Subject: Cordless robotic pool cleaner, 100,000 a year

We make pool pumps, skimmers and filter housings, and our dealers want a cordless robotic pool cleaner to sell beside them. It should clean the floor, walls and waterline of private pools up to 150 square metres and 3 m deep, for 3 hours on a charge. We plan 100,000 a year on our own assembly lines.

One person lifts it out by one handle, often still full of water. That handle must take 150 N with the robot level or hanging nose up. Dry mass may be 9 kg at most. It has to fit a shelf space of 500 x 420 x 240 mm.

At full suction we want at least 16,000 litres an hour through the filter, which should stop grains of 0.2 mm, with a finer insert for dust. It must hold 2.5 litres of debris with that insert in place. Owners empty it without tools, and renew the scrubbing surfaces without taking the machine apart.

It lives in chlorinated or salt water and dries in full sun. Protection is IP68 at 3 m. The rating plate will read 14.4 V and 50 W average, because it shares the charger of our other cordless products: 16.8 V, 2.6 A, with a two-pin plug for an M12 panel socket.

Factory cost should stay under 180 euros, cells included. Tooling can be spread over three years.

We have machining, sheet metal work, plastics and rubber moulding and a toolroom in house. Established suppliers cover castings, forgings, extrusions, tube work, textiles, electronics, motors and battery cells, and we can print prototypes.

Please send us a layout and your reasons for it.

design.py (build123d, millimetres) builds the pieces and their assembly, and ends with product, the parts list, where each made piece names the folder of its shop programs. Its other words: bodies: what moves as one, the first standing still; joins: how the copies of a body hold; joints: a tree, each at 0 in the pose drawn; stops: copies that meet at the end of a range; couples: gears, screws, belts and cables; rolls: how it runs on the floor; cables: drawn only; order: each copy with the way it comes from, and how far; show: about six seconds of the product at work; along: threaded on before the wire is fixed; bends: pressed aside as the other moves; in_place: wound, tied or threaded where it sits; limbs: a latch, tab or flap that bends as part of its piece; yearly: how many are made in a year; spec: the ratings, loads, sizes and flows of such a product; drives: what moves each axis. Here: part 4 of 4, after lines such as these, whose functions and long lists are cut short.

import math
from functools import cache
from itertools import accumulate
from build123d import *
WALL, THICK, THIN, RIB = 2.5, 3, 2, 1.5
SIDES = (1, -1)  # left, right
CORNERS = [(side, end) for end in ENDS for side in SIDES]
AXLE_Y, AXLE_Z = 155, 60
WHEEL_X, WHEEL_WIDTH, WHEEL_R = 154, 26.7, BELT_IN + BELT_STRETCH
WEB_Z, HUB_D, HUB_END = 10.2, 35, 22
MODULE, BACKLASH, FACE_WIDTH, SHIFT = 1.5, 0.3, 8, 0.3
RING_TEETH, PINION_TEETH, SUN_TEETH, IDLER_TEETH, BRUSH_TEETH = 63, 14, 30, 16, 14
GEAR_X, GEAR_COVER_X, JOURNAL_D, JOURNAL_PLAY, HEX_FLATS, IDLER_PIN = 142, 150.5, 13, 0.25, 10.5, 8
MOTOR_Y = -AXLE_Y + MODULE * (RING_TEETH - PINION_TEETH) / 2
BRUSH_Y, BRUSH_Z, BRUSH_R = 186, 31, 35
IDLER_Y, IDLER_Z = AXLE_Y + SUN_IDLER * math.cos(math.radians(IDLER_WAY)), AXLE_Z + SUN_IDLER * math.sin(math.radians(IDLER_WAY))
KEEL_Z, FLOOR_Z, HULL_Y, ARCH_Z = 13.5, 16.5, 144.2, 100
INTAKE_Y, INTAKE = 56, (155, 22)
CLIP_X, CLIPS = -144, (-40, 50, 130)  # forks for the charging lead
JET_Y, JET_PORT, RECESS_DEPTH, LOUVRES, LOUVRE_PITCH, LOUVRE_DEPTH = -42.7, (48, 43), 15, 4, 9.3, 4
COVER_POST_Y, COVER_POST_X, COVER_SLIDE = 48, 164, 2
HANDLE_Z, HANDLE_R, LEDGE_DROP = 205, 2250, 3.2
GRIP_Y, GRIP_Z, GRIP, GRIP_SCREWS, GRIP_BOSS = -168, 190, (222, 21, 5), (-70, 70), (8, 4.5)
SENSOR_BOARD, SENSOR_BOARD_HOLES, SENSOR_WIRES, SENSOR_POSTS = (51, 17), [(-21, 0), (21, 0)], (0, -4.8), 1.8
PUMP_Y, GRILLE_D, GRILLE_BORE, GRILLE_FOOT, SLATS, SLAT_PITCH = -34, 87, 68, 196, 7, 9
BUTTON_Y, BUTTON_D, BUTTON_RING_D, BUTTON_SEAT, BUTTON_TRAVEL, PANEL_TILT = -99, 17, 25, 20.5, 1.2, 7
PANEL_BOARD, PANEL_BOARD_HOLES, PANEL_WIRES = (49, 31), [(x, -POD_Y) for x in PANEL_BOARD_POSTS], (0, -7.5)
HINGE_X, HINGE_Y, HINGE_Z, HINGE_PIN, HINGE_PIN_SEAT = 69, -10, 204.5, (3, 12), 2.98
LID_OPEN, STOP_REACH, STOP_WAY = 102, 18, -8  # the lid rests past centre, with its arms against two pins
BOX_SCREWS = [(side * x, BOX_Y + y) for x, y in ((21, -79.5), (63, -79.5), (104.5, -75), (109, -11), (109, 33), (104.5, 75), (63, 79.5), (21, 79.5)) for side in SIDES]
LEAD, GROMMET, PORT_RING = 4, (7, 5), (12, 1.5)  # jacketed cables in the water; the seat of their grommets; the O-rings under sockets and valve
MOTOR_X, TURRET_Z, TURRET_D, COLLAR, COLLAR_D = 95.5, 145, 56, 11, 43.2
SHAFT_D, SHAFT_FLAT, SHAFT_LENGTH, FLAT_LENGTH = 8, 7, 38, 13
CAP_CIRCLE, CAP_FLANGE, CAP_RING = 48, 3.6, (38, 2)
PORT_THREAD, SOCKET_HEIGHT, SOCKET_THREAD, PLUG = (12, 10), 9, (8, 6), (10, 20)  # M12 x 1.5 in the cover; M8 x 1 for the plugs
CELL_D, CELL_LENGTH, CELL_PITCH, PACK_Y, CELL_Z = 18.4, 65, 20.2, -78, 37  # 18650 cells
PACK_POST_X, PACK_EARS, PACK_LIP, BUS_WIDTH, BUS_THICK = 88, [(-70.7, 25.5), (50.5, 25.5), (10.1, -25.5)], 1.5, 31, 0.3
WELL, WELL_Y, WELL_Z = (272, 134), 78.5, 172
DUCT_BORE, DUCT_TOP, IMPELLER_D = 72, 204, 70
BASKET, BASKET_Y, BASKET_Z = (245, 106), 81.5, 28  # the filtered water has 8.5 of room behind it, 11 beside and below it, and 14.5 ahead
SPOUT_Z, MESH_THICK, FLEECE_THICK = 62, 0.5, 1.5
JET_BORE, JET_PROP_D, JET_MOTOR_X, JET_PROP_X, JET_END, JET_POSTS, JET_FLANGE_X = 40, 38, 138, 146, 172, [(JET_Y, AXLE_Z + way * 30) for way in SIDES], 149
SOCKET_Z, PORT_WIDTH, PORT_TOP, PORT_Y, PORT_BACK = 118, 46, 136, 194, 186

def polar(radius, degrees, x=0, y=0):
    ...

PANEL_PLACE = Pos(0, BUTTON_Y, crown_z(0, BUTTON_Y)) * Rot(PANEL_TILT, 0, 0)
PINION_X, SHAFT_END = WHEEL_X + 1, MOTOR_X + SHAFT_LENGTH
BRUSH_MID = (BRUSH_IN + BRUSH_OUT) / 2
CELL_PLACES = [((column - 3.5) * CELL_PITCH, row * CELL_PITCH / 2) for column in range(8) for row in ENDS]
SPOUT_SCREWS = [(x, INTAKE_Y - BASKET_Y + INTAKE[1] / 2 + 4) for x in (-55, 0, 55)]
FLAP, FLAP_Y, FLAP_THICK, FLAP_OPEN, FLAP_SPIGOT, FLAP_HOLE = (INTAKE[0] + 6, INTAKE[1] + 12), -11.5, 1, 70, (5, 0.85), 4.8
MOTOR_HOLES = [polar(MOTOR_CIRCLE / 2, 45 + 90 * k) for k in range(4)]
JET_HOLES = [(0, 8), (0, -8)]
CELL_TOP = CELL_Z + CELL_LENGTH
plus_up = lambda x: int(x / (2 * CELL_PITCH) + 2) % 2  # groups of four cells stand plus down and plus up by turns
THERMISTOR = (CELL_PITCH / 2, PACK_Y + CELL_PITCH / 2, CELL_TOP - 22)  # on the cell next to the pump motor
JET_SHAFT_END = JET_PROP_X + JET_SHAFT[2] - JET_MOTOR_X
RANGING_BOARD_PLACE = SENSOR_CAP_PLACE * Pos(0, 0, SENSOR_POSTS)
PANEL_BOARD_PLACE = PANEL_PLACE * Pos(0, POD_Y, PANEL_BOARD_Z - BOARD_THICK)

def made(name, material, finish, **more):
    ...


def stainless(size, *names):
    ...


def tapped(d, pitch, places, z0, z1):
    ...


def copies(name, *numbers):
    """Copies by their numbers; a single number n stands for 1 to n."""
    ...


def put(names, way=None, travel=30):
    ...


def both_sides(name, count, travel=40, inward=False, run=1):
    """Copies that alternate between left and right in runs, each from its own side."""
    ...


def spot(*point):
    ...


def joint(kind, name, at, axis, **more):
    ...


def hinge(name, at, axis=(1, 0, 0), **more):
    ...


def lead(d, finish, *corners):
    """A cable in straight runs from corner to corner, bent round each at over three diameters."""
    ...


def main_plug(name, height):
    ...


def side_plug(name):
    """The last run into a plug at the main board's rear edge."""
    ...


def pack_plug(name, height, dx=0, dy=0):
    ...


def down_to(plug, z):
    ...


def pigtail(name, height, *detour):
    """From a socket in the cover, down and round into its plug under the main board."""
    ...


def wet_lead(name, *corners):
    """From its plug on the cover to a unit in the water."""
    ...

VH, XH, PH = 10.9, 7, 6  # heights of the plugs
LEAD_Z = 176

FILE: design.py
PLATE_Y, PLATE_TOP, PLATE_UNDER = PACK_Y + 13, CELL_TOP + BUS_THICK, CELL_Z - BUS_THICK
SENSOR_NIPPLE = tuple((RANGING_BOARD_PLACE * Pos(*SENSOR_WIRES)).position)
PANEL_NIPPLE = [tuple((PANEL_BOARD_PLACE * Pos(*PANEL_WIRES, z)).position) for z in (-30, 0)]
UP, UNDER, AHEAD, ASTERN = (0, 0, 1), (0, 0, -1), (0, -1, 0), (0, 1, 0)
PANEL_UP = (0, -math.sin(math.radians(PANEL_TILT)), math.cos(math.radians(PANEL_TILT)))
PANEL_UNDER = tuple(-v for v in PANEL_UP)
MOTOR_WAYS = [(1, 0, 0), (-1, 0, 0), UP]
back = lambda way: tuple(-v for v in way)
CORNER_NAMES = ["front left", "front right", "rear left", "rear right"]
SIDE_NAMES = ["left", "right"]
DARK, BLACK, GREY, TURQUOISE, WHITE = "#3a3a3c plastic", "#141416 plastic", "#626a75 plastic", "#2fd8d8 plastic", "white plastic"
GEARMOTOR = "DC gear motor 36 mm 14.4 V 12 W 51:1 with Hall encoder"
PUMP_MOTOR = "brushless motor 42 mm 14.4 V 40 W with built-in driver"
JET_MOTOR = "potted thruster motor 24 mm 14.4 V 8 W IP68"
STEM = {"male": True, "d": PORT_THREAD[0], "pitch": 1.5, "from": [0, 0, 0], "to": [0, 0, -PORT_THREAD[1]]}
cell_rings = lambda up: [f"Cell ring-{k}" for k, (x, _) in enumerate(CELL_PLACES, 1) if plus_up(x) == up]

product = {
    "name": "Cordless tracked pool cleaner",
    "yearly": 100000,
    "pieces": {
        **made("Chassis", "ASA", DARK), **made("Upper frame", "ASA", GREY), **made("Fascia", "ASA", DARK),
        **made("Handle liner", "ASA", BLACK), **made("Handle grip", "ASA", BLACK),
        **made("Sensor bezel", "PC", "#2a2a2c plastic"), **made("Sensor window", "PC", "clear"), **made("Sensor cap", "PC", BLACK),
        **made("Deck", "ASA", BLACK), **made("Centre panel", "ASA", BLACK), **made("Grille", "ASA", TURQUOISE),
        **made("Control panel", "PC", "#141416 tinted translucent plastic"), **made("Panel cap", "PC", BLACK), **made("Panel clamp", "ASA", BLACK), **made("Grommet", "silicone", "black rubber"), **made("Light bar", "PC", "#52f018 translucent plastic"),
        **made("Button", "PC", "#2a2a2c plastic"), **made("Button ring", "ABS", "copper"), **made("Button boot", "silicone", "white rubber"),
        **made("Lid", "ASA", BLACK), **made("Lid trim", "ASA", "#55575a plastic"), **made("Hinge arm", "PBT-GF30", BLACK), **made("Lid catch", "acetal (POM)", BLACK, flexible=True),
        **made("Track", "TPU", "#68707b rubber"), **made("Wheel", "acetal (POM)", "#2a2a2c plastic"), **made("Axle bush", "HDPE", WHITE),
        **made("Drive pinion", "acetal (POM)", WHITE), **made("Sun gear", "acetal (POM)", WHITE), **made("Idler", "acetal (POM)", WHITE), **made("Brush gear", "acetal (POM)", WHITE),
        **made("Gear bush", "HDPE", WHITE), **made("Pinion bush", "HDPE", WHITE), **made("Gear cover", "ASA", DARK),
        **made("Brush sleeve", "silicone", "#4b4f55 rubber"), **made("Brush core", "ABS", BLACK), **made("Brush plug", "acetal (POM)", BLACK), **made("Centre support", "ASA", BLACK),
        **made("Side cover", "ASA", "#2f2f31 plastic"), **made("Badge ring", "ASA", TURQUOISE), **made("Badge", "ASA", "#2f2f31 plastic"),
        **made("Floor strip", "TPE", "grey rubber"), **made("Drain flap", "silicone", "black rubber"),
        **made("Motor tub", "PBT-GF30 V0", "#48484a plastic"), **made("Box cover", "PBT-GF30 V0", "#48484a plastic"), **made("Box gasket", "silicone", "white rubber"), **made("Seal cap", "PBT-GF30", BLACK), **made("Bearing spacer", "PBT-GF30", BLACK),
        **made("Pump mount", "stainless steel 316", "stainless steel", threads=tapped(3, 0.5, [polar(CAP_CIRCLE / 2, 120 * k) for k in range(3)], COLLAR, THICK + RIB)), **made("Cell ring", "card", "#2f6f4f card"),
        **made("Cell holder", "PC-ABS V0", BLACK), **made("Series plate", "steel DC01", "nickel"), **made("End plate", "steel DC01", "nickel"),
        **made("Main board", "FR4", "green"), **made("Protection board", "FR4", "green"), **made("Panel board", "FR4", "green"), **made("Ranging board", "FR4", "green"),
        **made("Impeller", "PP-GF30", BLACK), **made("Pump duct", "ABS", BLACK), **made("Jet propeller", "PP-GF30", BLACK), **made("Jet duct", "ABS", BLACK),
        **made("Filter well", "ABS", BLACK), **made("Basket", "PP", DARK), **made("Foot seal", "TPE", "black rubber"), **made("Basket lid", "PP", DARK), **made("Fine filter frame", "PP", WHITE),
        **made("Long mesh", "fabric", "white fabric"), **made("Short mesh", "fabric", "white fabric"), **made("Long fleece", "felt", "white felt"), **made("Short fleece", "felt", "white felt"),
        **made("Intake flap", "silicone", "white rubber"), **made("Flap bar", "PP", DARK), **made("Float", "foam", "white foam"),
        **made("Charge port", "ASA", DARK), **made("Charge cap", "silicone", "black rubber"),
        "Gearmotor": {"bought": GEARMOTOR, "finish": "steel", "grams": 380, "threads": tapped(3, 0.5, MOTOR_HOLES, 0, -7)},
        "Gearmotor shaft": {"bought": GEARMOTOR, "material": "stainless steel 316", "finish": "stainless steel", "grams": 18, "threads": tapped(4, 0.7, [(0, 0)], SHAFT_LENGTH, SHAFT_LENGTH - 9.5)},
        "Pump motor": {"bought": PUMP_MOTOR, "finish": "black paint", "grams": 420, "threads": tapped(3, 0.5, MOTOR_HOLES, 0, -7)},
        "Pump rotor": {"bought": PUMP_MOTOR, "material": "stainless steel 316", "finish": "stainless steel", "grams": 18, "threads": tapped(4, 0.7, [(0, 0)], SHAFT_LENGTH, SHAFT_LENGTH - 9.5)},
        "Jet motor": {"bought": JET_MOTOR, "finish": "black plastic", "grams": 60, "threads": tapped(3, 0.5, JET_HOLES, 0, -7)},
        "Jet rotor": {"bought": JET_MOTOR, "material": "stainless steel 316", "finish": "stainless steel", "grams": 4, "threads": tapped(3, 0.5, [(0, 0)], JET_SHAFT_END, JET_SHAFT_END - 9.5)},
        "Cell": {"bought": "lithium-ion cell 18650 3.6 V 3500 mAh in a steel can", "material": "steel DC01", "finish": "#2f6fb5 plastic", "grams": 48},
        "Thermistor": {"bought": "film thermistor NTC 10 k", "material": "PC", "finish": "#b8732a plastic", "grams": 0.1},
        "Shaft seal": {"bought": "double lip shaft seal 8 x 16 x 5 FKM", "material": "rubber FKM", "finish": "black rubber", "grams": 1.5},
        "Bearing outer ring": {"bought": "BEARING 688"}, "Bearing inner ring": {"bought": "BEARING 688"},
        **{name: {"bought": "ORING 38x2", "material": "rubber EPDM"} for name in ("Cap O-ring", "Mount O-ring")}, "Port O-ring": {"bought": "ORING 12x1.5", "material": "rubber EPDM"},
        "Box socket": {"bought": "keyed M8 panel socket IP68 30 V 4 A, 3 to 6 pins, M12 stem, with potted lead", "finish": "black plastic", "grams": 10, "threads": [STEM, *tapped(8, 1, [(0, 0)], SOCKET_HEIGHT, SOCKET_HEIGHT - SOCKET_THREAD[1] - 1)]},
        "Lead plug": {"bought": "keyed M8 plug IP68 30 V 4 A, 3 to 6 pins, moulded on its lead", "finish": "black plastic", "grams": 5, "threads": [{"male": True, "d": 8, "pitch": 1, "from": [0, 0, 0], "to": [0, 0, -SOCKET_THREAD[1]]}]},
        "Relief valve": {"bought": "pressure relief valve M12 IP68, opens outward at 0.2 bar", "finish": "black plastic", "grams": 4, "threads": [STEM]},
        "Water electrode": {"bought": "contact pin 1.8 x 14, knurled, gold-plated", "material": "stainless steel 316", "finish": "gold"},
        **stainless("ISO4035 M12x1.5", "Port nut", "Socket nut"),
        "Charge socket": {"bought": "2-pin panel socket M12 IP68 24 V 5 A with moulded-on lead", "finish": "black plastic", "grams": 8, "threads": [{"male": True, "d": 12, "pitch": 1.5, "from": [0, 0, 0], "to": [0, 0, -13]}]},
        "Push switch": {"bought": "tactile switch 6 x 6 x 3.5 SMD 12 V 50 mA, 5.2 N, 0.25 travel", "finish": "black plastic", "grams": 0.3},
        **stainless("pin 8 x 40, knurled in the middle", "Brush pin"), **stainless("pin 3 x 12, knurled at one end", "Hinge pin", "Stop pin"), **stainless("ISO7089 M4", "Drain washer"),
        # The metric screws have a locking patch, which their names leave out
        **stainless("ISO7045 M3x8", "Motor screw", "Pump cap screw", "Jet motor screw", "Jet propeller screw"), **stainless("ISO7045 M3x12", "Pump motor screw"), **stainless("ISO7045 M4x10", "Pinion screw", "Impeller screw"),
        **stainless("TAPPING 2.2x6.5", "Ranging board screw", "Panel board screw", "Grip screw"),
        **stainless("TAPPING 2.9x9.5", "Cap screw", "Main board screw", "Protection board screw", "Holder screw", "Battery screw", "Flap screw", "Bezel screw", "Arm screw", "Trim screw", "Catch screw", "Panel screw"),
        **stainless("TAPPING 3.5x13", "Drain screw", "Support screw", "Gear cover screw", "Box screw", "Jet duct screw", "Well screw", "Duct screw", "Liner screw", "Deck screw"),
        **stainless("TAPPING 4.2x13", "Side cover screw", "Tub screw", "Port screw", "Fascia screw", "Frame screw"),
        **stainless("TAPPING 5.5x25", "Axle screw"),
    },
    "bodies": {
        "hull": ["Chassis-1"],
        **{f"{side} drive": [f"{name}-{k}" for name in ("Gearmotor shaft", "Bearing inner ring", "Drive pinion", "Pinion screw")] for k, side in enumerate(SIDE_NAMES, 1)},
        **{f"{corner} wheel": [f"Wheel-{k}", f"Sun gear-{k}"] for k, corner in enumerate(CORNER_NAMES, 1)},
        **{f"{corner} idler": [f"Idler-{k}"] for k, corner in enumerate(CORNER_NAMES, 1)},
        **{f"{corner} brush": [f"Brush {name}-{k}" for name in ("core", "plug", "gear")] + copies("Brush sleeve", 2 * k - 1, 2 * k) for k, corner in enumerate(CORNER_NAMES, 1)},
        "pump": ["Pump rotor-1", "Bearing inner ring-3", "Impeller-1", "Impeller screw-1"],
        "side jet": ["Jet rotor-1", "Jet propeller-1", "Jet propeller screw-1"],
        "lid": ["Lid-1", "Lid trim-1", "Lid catch-1", *copies("Trim screw", 2), *copies("Hinge arm", 2), *copies("Arm screw", 4), *copies("Catch screw", 2)],
        "basket": ["Basket-1", "Foot seal-1", "Basket lid-1", "Fine filter frame-1", "Intake flap-1", "Flap bar-1", *copies("Flap screw", 3), *[c for name in ("Long mesh", "Short mesh", "Long fleece", "Short fleece") for c in copies(name, 2)]],
        "button": ["Button-1"],
    },
    "joins": [
        *[[bush, "Chassis-1", "press"] for bush in copies("Gear bush", 4) + copies("Pinion bush", 2)],
        *[[f"Brush pin-{k}", f"Centre support-{k}", "press"] for k in (1, 2)],
        *[[f"Brush plug-{k}", f"Brush core-{k}", "press"] for k in (1, 2, 3, 4)],
        *[[f"Sun gear-{k}", f"Wheel-{k}", "press"] for k in (1, 2, 3, 4)],
        *[[*copies("Brush sleeve", 2 * k - 1, 2 * k), "snap"] for k in (1, 2, 3, 4)],
        *[[strip, "Chassis-1", "snap"] for strip in copies("Floor strip", 2)],
        *[[f"{name}-{k}", f"Seal cap-{k}", "press"] for name in ("Shaft seal", "Bearing outer ring") for k in (1, 2, 3)],
        *[[f"Bearing inner ring-{k}", shaft, "glue"] for k, shaft in enumerate(("Gearmotor shaft-1", "Gearmotor shaft-2", "Pump rotor-1"), 1)],  # slid on with a removable retaining compound
        *[[f"Badge-{k}", f"Side cover-{k}", "snap"] for k in (1, 2)],
        *[[f"{name}-{k}", "Pump duct-1", "press"] for name in ("Hinge pin", "Stop pin") for k in (1, 2)],
        ["Grommet-1", "Sensor cap-1", "press"], ["Grommet-2", "Panel cap-1", "press"],
        *[[f"Float-{k}", "Box cover-1", "press"] for k in (1, 2)],
        # Spot welds on the cells; the plastics and cloths are welded ultrasonically
        *[[f"Cell-{k + 1}", f"Series plate-{k // 8 + 1}", "weld"] for k in range(16)],
        *[[f"Cell-{k + 1}", ("End plate-1", "Series plate-3", "Series plate-3", "End plate-2")[k // 4], "weld"] for k in range(16)],
        *[[mesh, "Basket-1", "weld"] for name in ("Long mesh", "Short mesh") for mesh in copies(name, 2)],
        *[[fleece, "Fine filter frame-1", "weld"] for name in ("Long fleece", "Short fleece") for fleece in copies(name, 2)],
        ["Basket lid-1", "Basket-1", "snap"], ["Foot seal-1", "Basket-1", "overmould"], ["Grille-1", "Pump duct-1", "snap"], ["Charge cap-1", "Charge port-1", "press"],
        *[[window, "Sensor bezel-1", "glue"] for window in copies("Sensor window", 2)], ["Sensor cap-1", "Sensor bezel-1", "weld"],
        *[[pin, other, how] for pin in copies("Water electrode", 2) for other, how in (("Sensor cap-1", "overmould"), ("Ranging board-1", "solder"))],
        ["Light bar-1", "Control panel-1", "weld"], ["Panel cap-1", "Control panel-1", "weld"], ["Button ring-1", "Control panel-1", "glue"],
        ["Push switch-1", "Panel board-1", "solder"], ["Thermistor-1", "Cell-10", "glue"],
    ],
    "joints": [
        *[hinge(f"{name} drive", (side * PINION_X, MOTOR_Y, AXLE_Z)) for name, side in zip(SIDE_NAMES, SIDES)],
        *[hinge(f"{name} wheel", (side * (WHEEL_X + WEB_Z), end * AXLE_Y, AXLE_Z)) for name, (side, end) in zip(CORNER_NAMES, CORNERS)],
        *[hinge(f"{name} idler", (side * (GEAR_X + FACE_WIDTH / 2), end * IDLER_Y, IDLER_Z)) for name, (side, end) in zip(CORNER_NAMES, CORNERS)],
        *[hinge(f"{name} brush", (side * BRUSH_MID, end * BRUSH_Y, BRUSH_Z)) for name, (side, end) in zip(CORNER_NAMES, CORNERS)],
        hinge("pump", (0, PUMP_Y, TURRET_Z), UP),  # turning forward, it blows upward
        hinge("side jet", (JET_MOTOR_X, JET_Y, AXLE_Z)),  # turning forward, it blows out to the left
        hinge("lid", (0, HINGE_Y, HINGE_Z), range=[0, LID_OPEN], holds_by=["Lid catch-1", "Upper frame-1"]),
        joint("slide", "basket", (0, BASKET_Y, WELL_Z), UP, range=[0, 190], after={"lid": LID_OPEN}, comes_out=True, holds_by="hand"),  # the shut lid keeps it on its seat
        joint("slide", "button", PANEL_PLACE.position, PANEL_UNDER, range=[0, BUTTON_TRAVEL], holds_by=["Button boot-1", "Button-1"]),
    ],
    "stops": [{"joint": "lid", "at": 0, "between": ["Lid-1", "Upper frame-1"]}, {"joint": "lid", "at": LID_OPEN, "between": ["Hinge arm-1", "Stop pin-1"]}, {"joint": "basket", "at": 0, "between": ["Basket-1", "Pump duct-1"]}],
    "bends": [["Lid catch-1", "Upper frame-1"], ["Foot seal-1", "Chassis-1"], ["Button boot-1", "Button-1"]],
    "couples": [
        *[{"follows": f"front {side} wheel", "drive": f"{side} drive", "ratio": PINION_TEETH / RING_TEETH, "between": [f"Wheel-{k}", f"Drive pinion-{k}"]} for k, side in enumerate(SIDE_NAMES, 1)],
        *[{"follows": f"rear {side} wheel", "drive": f"front {side} wheel", "between": [f"Wheel-{k + 2}", f"Wheel-{k}"], "belt": f"Track-{k}"} for k, side in enumerate(SIDE_NAMES, 1)],
        *[{"follows": f"{corner} idler", "drive": f"{corner} wheel", "ratio": -SUN_TEETH / IDLER_TEETH, "between": [f"Idler-{k}", f"Sun gear-{k}"]} for k, corner in enumerate(CORNER_NAMES, 1)],
        *[{"follows": f"{corner} brush", "drive": f"{corner} idler", "ratio": -IDLER_TEETH / BRUSH_TEETH, "between": [f"Brush gear-{k}", f"Idler-{k}"]} for k, corner in enumerate(CORNER_NAMES, 1)],
    ],
    "rolls": {"along": list(AHEAD), "wheels": [["front left wheel", "Wheel-1"]], "driven_by": "front left wheel"},

    "limbs": [{"name": "intake flap", "of": "Intake flap-1", "box": [[-FLAP[0], -FLAP[1], -1], [FLAP[0], -4, 2]], "at": spot(0, BASKET_Y + SPOUT_SCREWS[1][1] - 4, SPOUT_Z + FLAP_THICK), "axis": [-1, 0, 0], "range": [0, FLAP_OPEN]}],
    "drives": [
        *[{"joint": f"{side} drive", "by": [f"Gearmotor-{k}", f"Gearmotor shaft-{k}"], "rated": 0.6, "peak": 1, "speed": 900} for k, side in enumerate(SIDE_NAMES, 1)],
        {"joint": "pump", "by": ["Pump motor-1", "Pump rotor-1"], "rated": 0.13, "peak": 0.2, "speed": 15600},
        {"joint": "side jet", "by": ["Jet motor-1", "Jet rotor-1"], "rated": 0.02, "peak": 0.05, "speed": 21000},
    ],
    # Rails: 14.4 V from 4 x 4 cells, through the 10 A fuse and the switches of the protection board: 5.5 A at the motors' rated loads, 9.6 A at their limits. 3.3 V, 1 A from the main board's converter. 16.8 V, 2.6 A from the charger, through an ideal diode.
    # Power switch: the button works a latch on the main board, whose switch feeds all motors and the converter. Held for two seconds, it cuts them without the processor; off, the pack gives 30 microamps.
    # Drives: a DRV8871 bridge each, limited to 2 A, with two Hall inputs, on a six-core lead. Side jet: a third bridge, limited to 1.4 A, on a two-core lead. Pump: its own driver, 3.3 A and limited to 4.2, with speed input and tacho, on a four-core lead.
    # Button and lamps: six cores to the panel board. Ranging sensor and water electrodes: five cores; with dry electrodes no motor starts. Charging socket: two. These and the jet plug into the outside of the box. Cell taps and thermistor: to the protection board.
    # A cycle takes 47 W on average, 4 hours from 191 usable Wh and over 3 when the cells have aged to 80 percent: 38 W on the floor (pump at four fifths of its speed, 24; drives at half load, 13; logic, 1), and 75 W on walls for a quarter of the time.
    "cables": [
        lead(2.4, "red plastic", (3 * CELL_PITCH, PLATE_Y, PLATE_TOP), (3 * CELL_PITCH, PLATE_Y, 110), *down_to(pack_plug("cells", VH, dy=2), 110)),
        lead(2.4, "black plastic", (-3 * CELL_PITCH, PLATE_Y, PLATE_TOP), (-3 * CELL_PITCH, PLATE_Y, 110), (-45, -35, 110), (-45, -35, 70), *down_to(pack_plug("cells", VH, dy=-2), 70)),
        lead(1.2, "white plastic", (-10, PLATE_Y, PLATE_UNDER), (-10, PLATE_Y, 32), (-10, -46, 32), (-10, -46, 60), *down_to(pack_plug("taps", XH, 2.5), 60)),
        lead(1.2, "white plastic", (28, PLATE_Y, PLATE_TOP), (28, PLATE_Y, 107), (28, -52, 107), (28, -52, 64), *down_to(pack_plug("taps", XH), 64)),
        lead(1.2, "white plastic", (10, PLATE_Y, PLATE_UNDER), (10, PLATE_Y, 32), (10, -50, 32), (10, -50, 55), *down_to(pack_plug("taps", XH, -2.5), 55)),
        lead(1.6, "black plastic", (THERMISTOR[0], THERMISTOR[1] + CELL_D / 2 + 1, 76), (THERMISTOR[0], -47, 76), *down_to(pack_plug("thermistor", PH), 76)),
        lead(LEAD, "black rubber", *down_to(pack_plug("main board", VH), 116)[::-1], *side_plug("battery")),
        lead(LEAD, "black rubber", (18.5, PUMP_Y + 4, 88), (32, PUMP_Y + 7, 88), *side_plug("pump")),
        *[lead(LEAD, "black rubber", (side * (MOTOR_X - 70), MOTOR_Y, AXLE_Z), (side * 11, MOTOR_Y, AXLE_Z), (side * 11, -128, 88), *down_to(main_plug(f"{name} drive", XH), 88)) for name, side in zip(SIDE_NAMES, SIDES)],
        pigtail("side jet", XH), pigtail("charger", XH), pigtail("ranging", PH, (72, -130)), pigtail("panel", PH, (-72, -130)),
        wet_lead("side jet", (135, -99, LEAD_Z), (135, -52, 160), (120, JET_Y, 112), (120, JET_Y, AXLE_Z + 12)),
        wet_lead("ranging", (52, -104, LEAD_Z), (48, -138, 150), (46, -160, SENSOR_NIPPLE[2] + 2), (0, -159.5, SENSOR_NIPPLE[2]), SENSOR_NIPPLE),
        wet_lead("panel", (-54, -102, LEAD_Z), (-34, -110, PANEL_NIPPLE[0][2]), *PANEL_NIPPLE),
        wet_lead("charger", (CLIP_X, -100, LEAD_Z), (CLIP_X, -85, SOCKET_Z), (CLIP_X, 168, SOCKET_Z), (0, 168, SOCKET_Z), (0, PORT_Y - 13, SOCKET_Z)),
    ],
    "order": [
        *[{"group": f"cap {k}", "steps": [put(f"Seal cap-{k}"), put(f"Shaft seal-{k}", back(way)), put([f"Bearing outer ring-{k}", f"Bearing inner ring-{k}"], back(way)), put(f"Cap O-ring-{k}", back(way))]} for k, way in enumerate(MOTOR_WAYS, 1)],
        {"group": "battery", "steps": [
            put("Cell holder-1"), put(cell_rings(0), UP, 40), put(copies("Cell", 16), UP, 40), put(cell_rings(1), UP), put("Cell holder-2", UP, 40), put("Holder screw-1", UNDER, 45), put("Holder screw-2", UP, 45),
            put(copies("Series plate", 1, 2), UNDER), put(["Series plate-3", *copies("End plate", 2)], UP), put("Thermistor-1", ASTERN)]},
        {"group": "mount", "steps": [put("Pump mount-1"), put("Mount O-ring-1", UNDER)]},
        {"group": "box cover", "steps": [
            put("Box cover-1"), put("@mount", UP), put(["Pump motor-1", "Pump rotor-1"], UNDER, 70), put(copies("Pump motor screw", 4), UP, 45), put("Bearing spacer-3", UP, 45), put("@cap 3", UP, 40), put(copies("Pump cap screw", 3), UP),
            put(copies("Port O-ring", 5), UP), put([*copies("Box socket", 4), "Relief valve-1"], UP), put(copies("Port nut", 5), UNDER), put("Main board-1", UNDER, 50), put(copies("Main board screw", 4), UNDER)]},
        {"group": "box", "steps": [
            put("Motor tub-1"),
            *[{"put": [f"Gearmotor-{k}", f"Gearmotor shaft-{k}"], "path": [[-side * (SHAFT_LENGTH + 2), 0, 0], [0, 0, 100]]} for k, side in enumerate(SIDES, 1)],
            *both_sides("Motor screw", 8, 45, run=4), *both_sides("Bearing spacer", 2, 45), put("@cap 1", MOTOR_WAYS[0], 40), put("@cap 2", MOTOR_WAYS[1], 40), *both_sides("Cap screw", 6, run=3),
            put("@battery", UP, 100), put(copies("Battery screw", len(PACK_EARS)), UP, 100), put("Protection board-1", UP, 100), put(copies("Protection board screw", 2), UP, 100),
            put("Box gasket-1", UP), put("@box cover", UP, 50), put(copies("Box screw", len(BOX_SCREWS)), UP)]},
        *[{"group": f"brush {k}", "steps": [put(f"Brush core-{k}"), put(f"Brush plug-{k}", (-side, 0, 0)), *[{"put": [mat], "in_place": "wound"} for mat in copies("Brush sleeve", 2 * k - 1, 2 * k)]]} for k, (side, _) in enumerate(CORNERS, 1)],
        *[{"group": f"roller {k}", "steps": [put(f"Centre support-{k}"), put(f"Brush pin-{k}", (1, 0, 0)), put(f"@brush {2 * k - 1}", (1, 0, 0)), put(f"@brush {2 * k}", (-1, 0, 0))]} for k in (1, 2)],
        *[{"group": f"wheel {k}", "steps": [put(f"Wheel-{k}"), put(f"Sun gear-{k}", (-side, 0, 0)), put(f"Axle bush-{k}", (side, 0, 0), 50)]} for k, (side, _) in enumerate(CORNERS, 1)],
        {"group": "jet", "steps": [put("Jet duct-1"), put(["Jet motor-1", "Jet rotor-1"], (-1, 0, 0), 40), put(copies("Jet motor screw", 2), (1, 0, 0), 40), put("Jet propeller-1", (1, 0, 0)), put("Jet propeller screw-1", (1, 0, 0))]},
        {"group": "fine filter", "steps": [put("Fine filter frame-1"), *[{"put": [name], "path": [[8 * x, 8 * y, 0], [0, 0, 140]]} for name, x, y in (("Long fleece-1", 0, -1), ("Long fleece-2", 0, 1), ("Short fleece-1", 1, 0), ("Short fleece-2", -1, 0))]]},
        {"group": "basket", "steps": [
            put("Basket-1"), put("Foot seal-1", UNDER), *[{"put": [name], "path": [[3 * x, 3 * y, 0], [0, 0, 150]]} for name, x, y in (("Long mesh-1", 0, -1), ("Long mesh-2", 0, 1), ("Short mesh-1", 1, 0), ("Short mesh-2", -1, 0))],
            put("Intake flap-1", UP, 120), put("Flap bar-1", UP, 120), put(copies("Flap screw", 3), UP, 130), put("@fine filter", UP, 150), put("Basket lid-1", UP)]},
        {"group": "charge port", "steps": [put("Charge port-1"), put("Charge socket-1", ASTERN), put("Socket nut-1", AHEAD, 45), put("Charge cap-1", ASTERN)]},
        {"group": "sensor cap", "steps": [put("Sensor cap-1"), put(copies("Water electrode", 2), ASTERN), put("Grommet-1", ASTERN), put("Ranging board-1", AHEAD), put(copies("Ranging board screw", 2), AHEAD)]},
        {"group": "sensor", "steps": [put("Sensor bezel-1"), put(copies("Sensor window", 2), AHEAD), put("@sensor cap", ASTERN)]},
        {"group": "nose", "steps": [put("Fascia-1"), put("@sensor", AHEAD), put(copies("Bezel screw", 2), ASTERN), put("Handle liner-1", ASTERN, 90), put(copies("Liner screw", 2), UNDER, 60)]},
        {"group": "frame", "steps": [put("Upper frame-1"), put("Handle grip-1", UNDER, 110), put(copies("Grip screw", len(GRIP_SCREWS)), UNDER, 110)]},
        {"group": "lid", "steps": [
            put("Lid-1"), put("Lid trim-1", UP), put(copies("Trim screw", 2), UNDER), put(copies("Hinge arm", 2), UNDER), put(copies("Arm screw", 4), UNDER, 40), put("Lid catch-1", UNDER), put(copies("Catch screw", 2), UNDER)]},
        {"group": "panel board", "steps": [put("Panel board-1"), put("Push switch-1", PANEL_UP)]},
        {"group": "control panel", "steps": [
            put("Control panel-1"), put("Light bar-1", PANEL_UP), put("Button boot-1", PANEL_UP), put("Button-1", PANEL_UP), put("Button ring-1", PANEL_UP), put("@panel board", PANEL_UNDER), put(copies("Panel board screw", 2), PANEL_UNDER),
            put("Panel cap-1", PANEL_UNDER), put("Grommet-2", PANEL_UNDER)]},
        {"group": "deck", "steps": [put("Deck-1"), put("@control panel", PANEL_UP, 40), put(copies("Panel clamp", 2), PANEL_UNDER), put(copies("Panel screw", 2), PANEL_UNDER)]},

        put("Chassis-1"), put(copies("Floor strip", 2), UP, 130), put(copies("Drain flap", 2), UNDER), put(copies("Drain washer", 2), UNDER), put(copies("Drain screw", 2), UNDER),
        *both_sides("Gear bush", 4, 50), *both_sides("Pinion bush", 2, 50), put(["@roller 1"], UNDER, 90), put(["@roller 2"], UNDER, 90), put(copies("Support screw", 4), UNDER), *both_sides("Brush gear", 4, 60),
        put("@box", UP, 130), put(copies("Tub screw", 4), UNDER), put("@jet", (1, 0, 0), 70), put(copies("Jet duct screw", 2), (1, 0, 0), 45), put("Lead plug-1", UP),
        *both_sides("Idler", 4), *both_sides("Gear cover", 4), *both_sides("Gear cover screw", 12, run=3),
        *both_sides("Drive pinion", 2, 60), *both_sides("Pinion screw", 2, 55), *[put(f"@wheel {k}", (side, 0, 0), 50) for k, (side, _) in enumerate(CORNERS, 1)], *both_sides("Axle screw", 4),
        *[{"put": [track], "in_place": "wound"} for track in copies("Track", 2)],  # hooked on one wheel, and wound onto the other by turning it
        *[{"put": [f"Side cover-{k}"], "path": [[0, -COVER_SLIDE, 0], [side * 50, 0, 0]]} for k, side in enumerate(SIDES, 1)],
        *both_sides("Side cover screw", 2), *both_sides("Badge ring", 2), *both_sides("Badge", 2),
        put("Filter well-1", UP, 180), put(copies("Well screw", 4), UNDER), put("Impeller-1", UP), put("Impeller screw-1", UP), put("Pump duct-1", UP), put(copies("Duct screw", 4), UP, 50),
        put(copies("Float", 2), UP, 80), put("@charge port", UP, 60), put(copies("Port screw", 2), UP, 70), put("Lead plug-2", UP, 50), put("@basket", UP, 190),
        put("@nose", UP, 120), put(copies("Fascia screw", 2), UP, 90), put("Lead plug-3", UP, 70), put("@frame", UP, 130), put(copies("Frame screw", 6), UP, 100),
        put("@lid", UP, 50), *both_sides("Hinge pin", 2, 20), *both_sides("Stop pin", 2, 20), put("Lead plug-4", UP, 80), put("@deck", UP, 40), put(copies("Deck screw", 4), UP), put("Centre panel-1", UP), put("Grille-1", UP),
    ],
    "show": [
        {"move": {"button": BUTTON_TRAVEL}, "seconds": 0.3},
        {"move": {"button": 0}, "light": True, "seconds": 0.3},
        {"move": {"left drive": 1620, "right drive": 1620, "pump": 3600}, "seconds": 2.4, "steady": True},
        {"move": {"side jet": 1800, "pump": 5400}, "seconds": 0.8, "steady": True},
        {"move": {"lid": LID_OPEN}, "seconds": 1},
        {"move": {"basket": 170}, "seconds": 1.2},
    ],
    "spec": {
        "size": [380, 444, 218], "grams": 8200, "volts": 14.4, "watts": 50, "ip": 68, "run_hours": 3,
        "flows": [{"of": "water", "bar": 0.05, "in": spot(0, INTAKE_Y, KEEL_Z), "out": spot(12, PUMP_Y + SLAT_PITCH / 2, DUCT_TOP), "open": {"intake flap": FLAP_OPEN}, "shut": {"intake flap": 0}}],
        "loads": [{"on": "Upper frame-1", "newtons": 150, "way": list(way), "at": spot(0, GRIP_Y, HANDLE_Z)} for way in (UP, AHEAD)],  # lifted out full of water, and hanging from its handle
    },
}
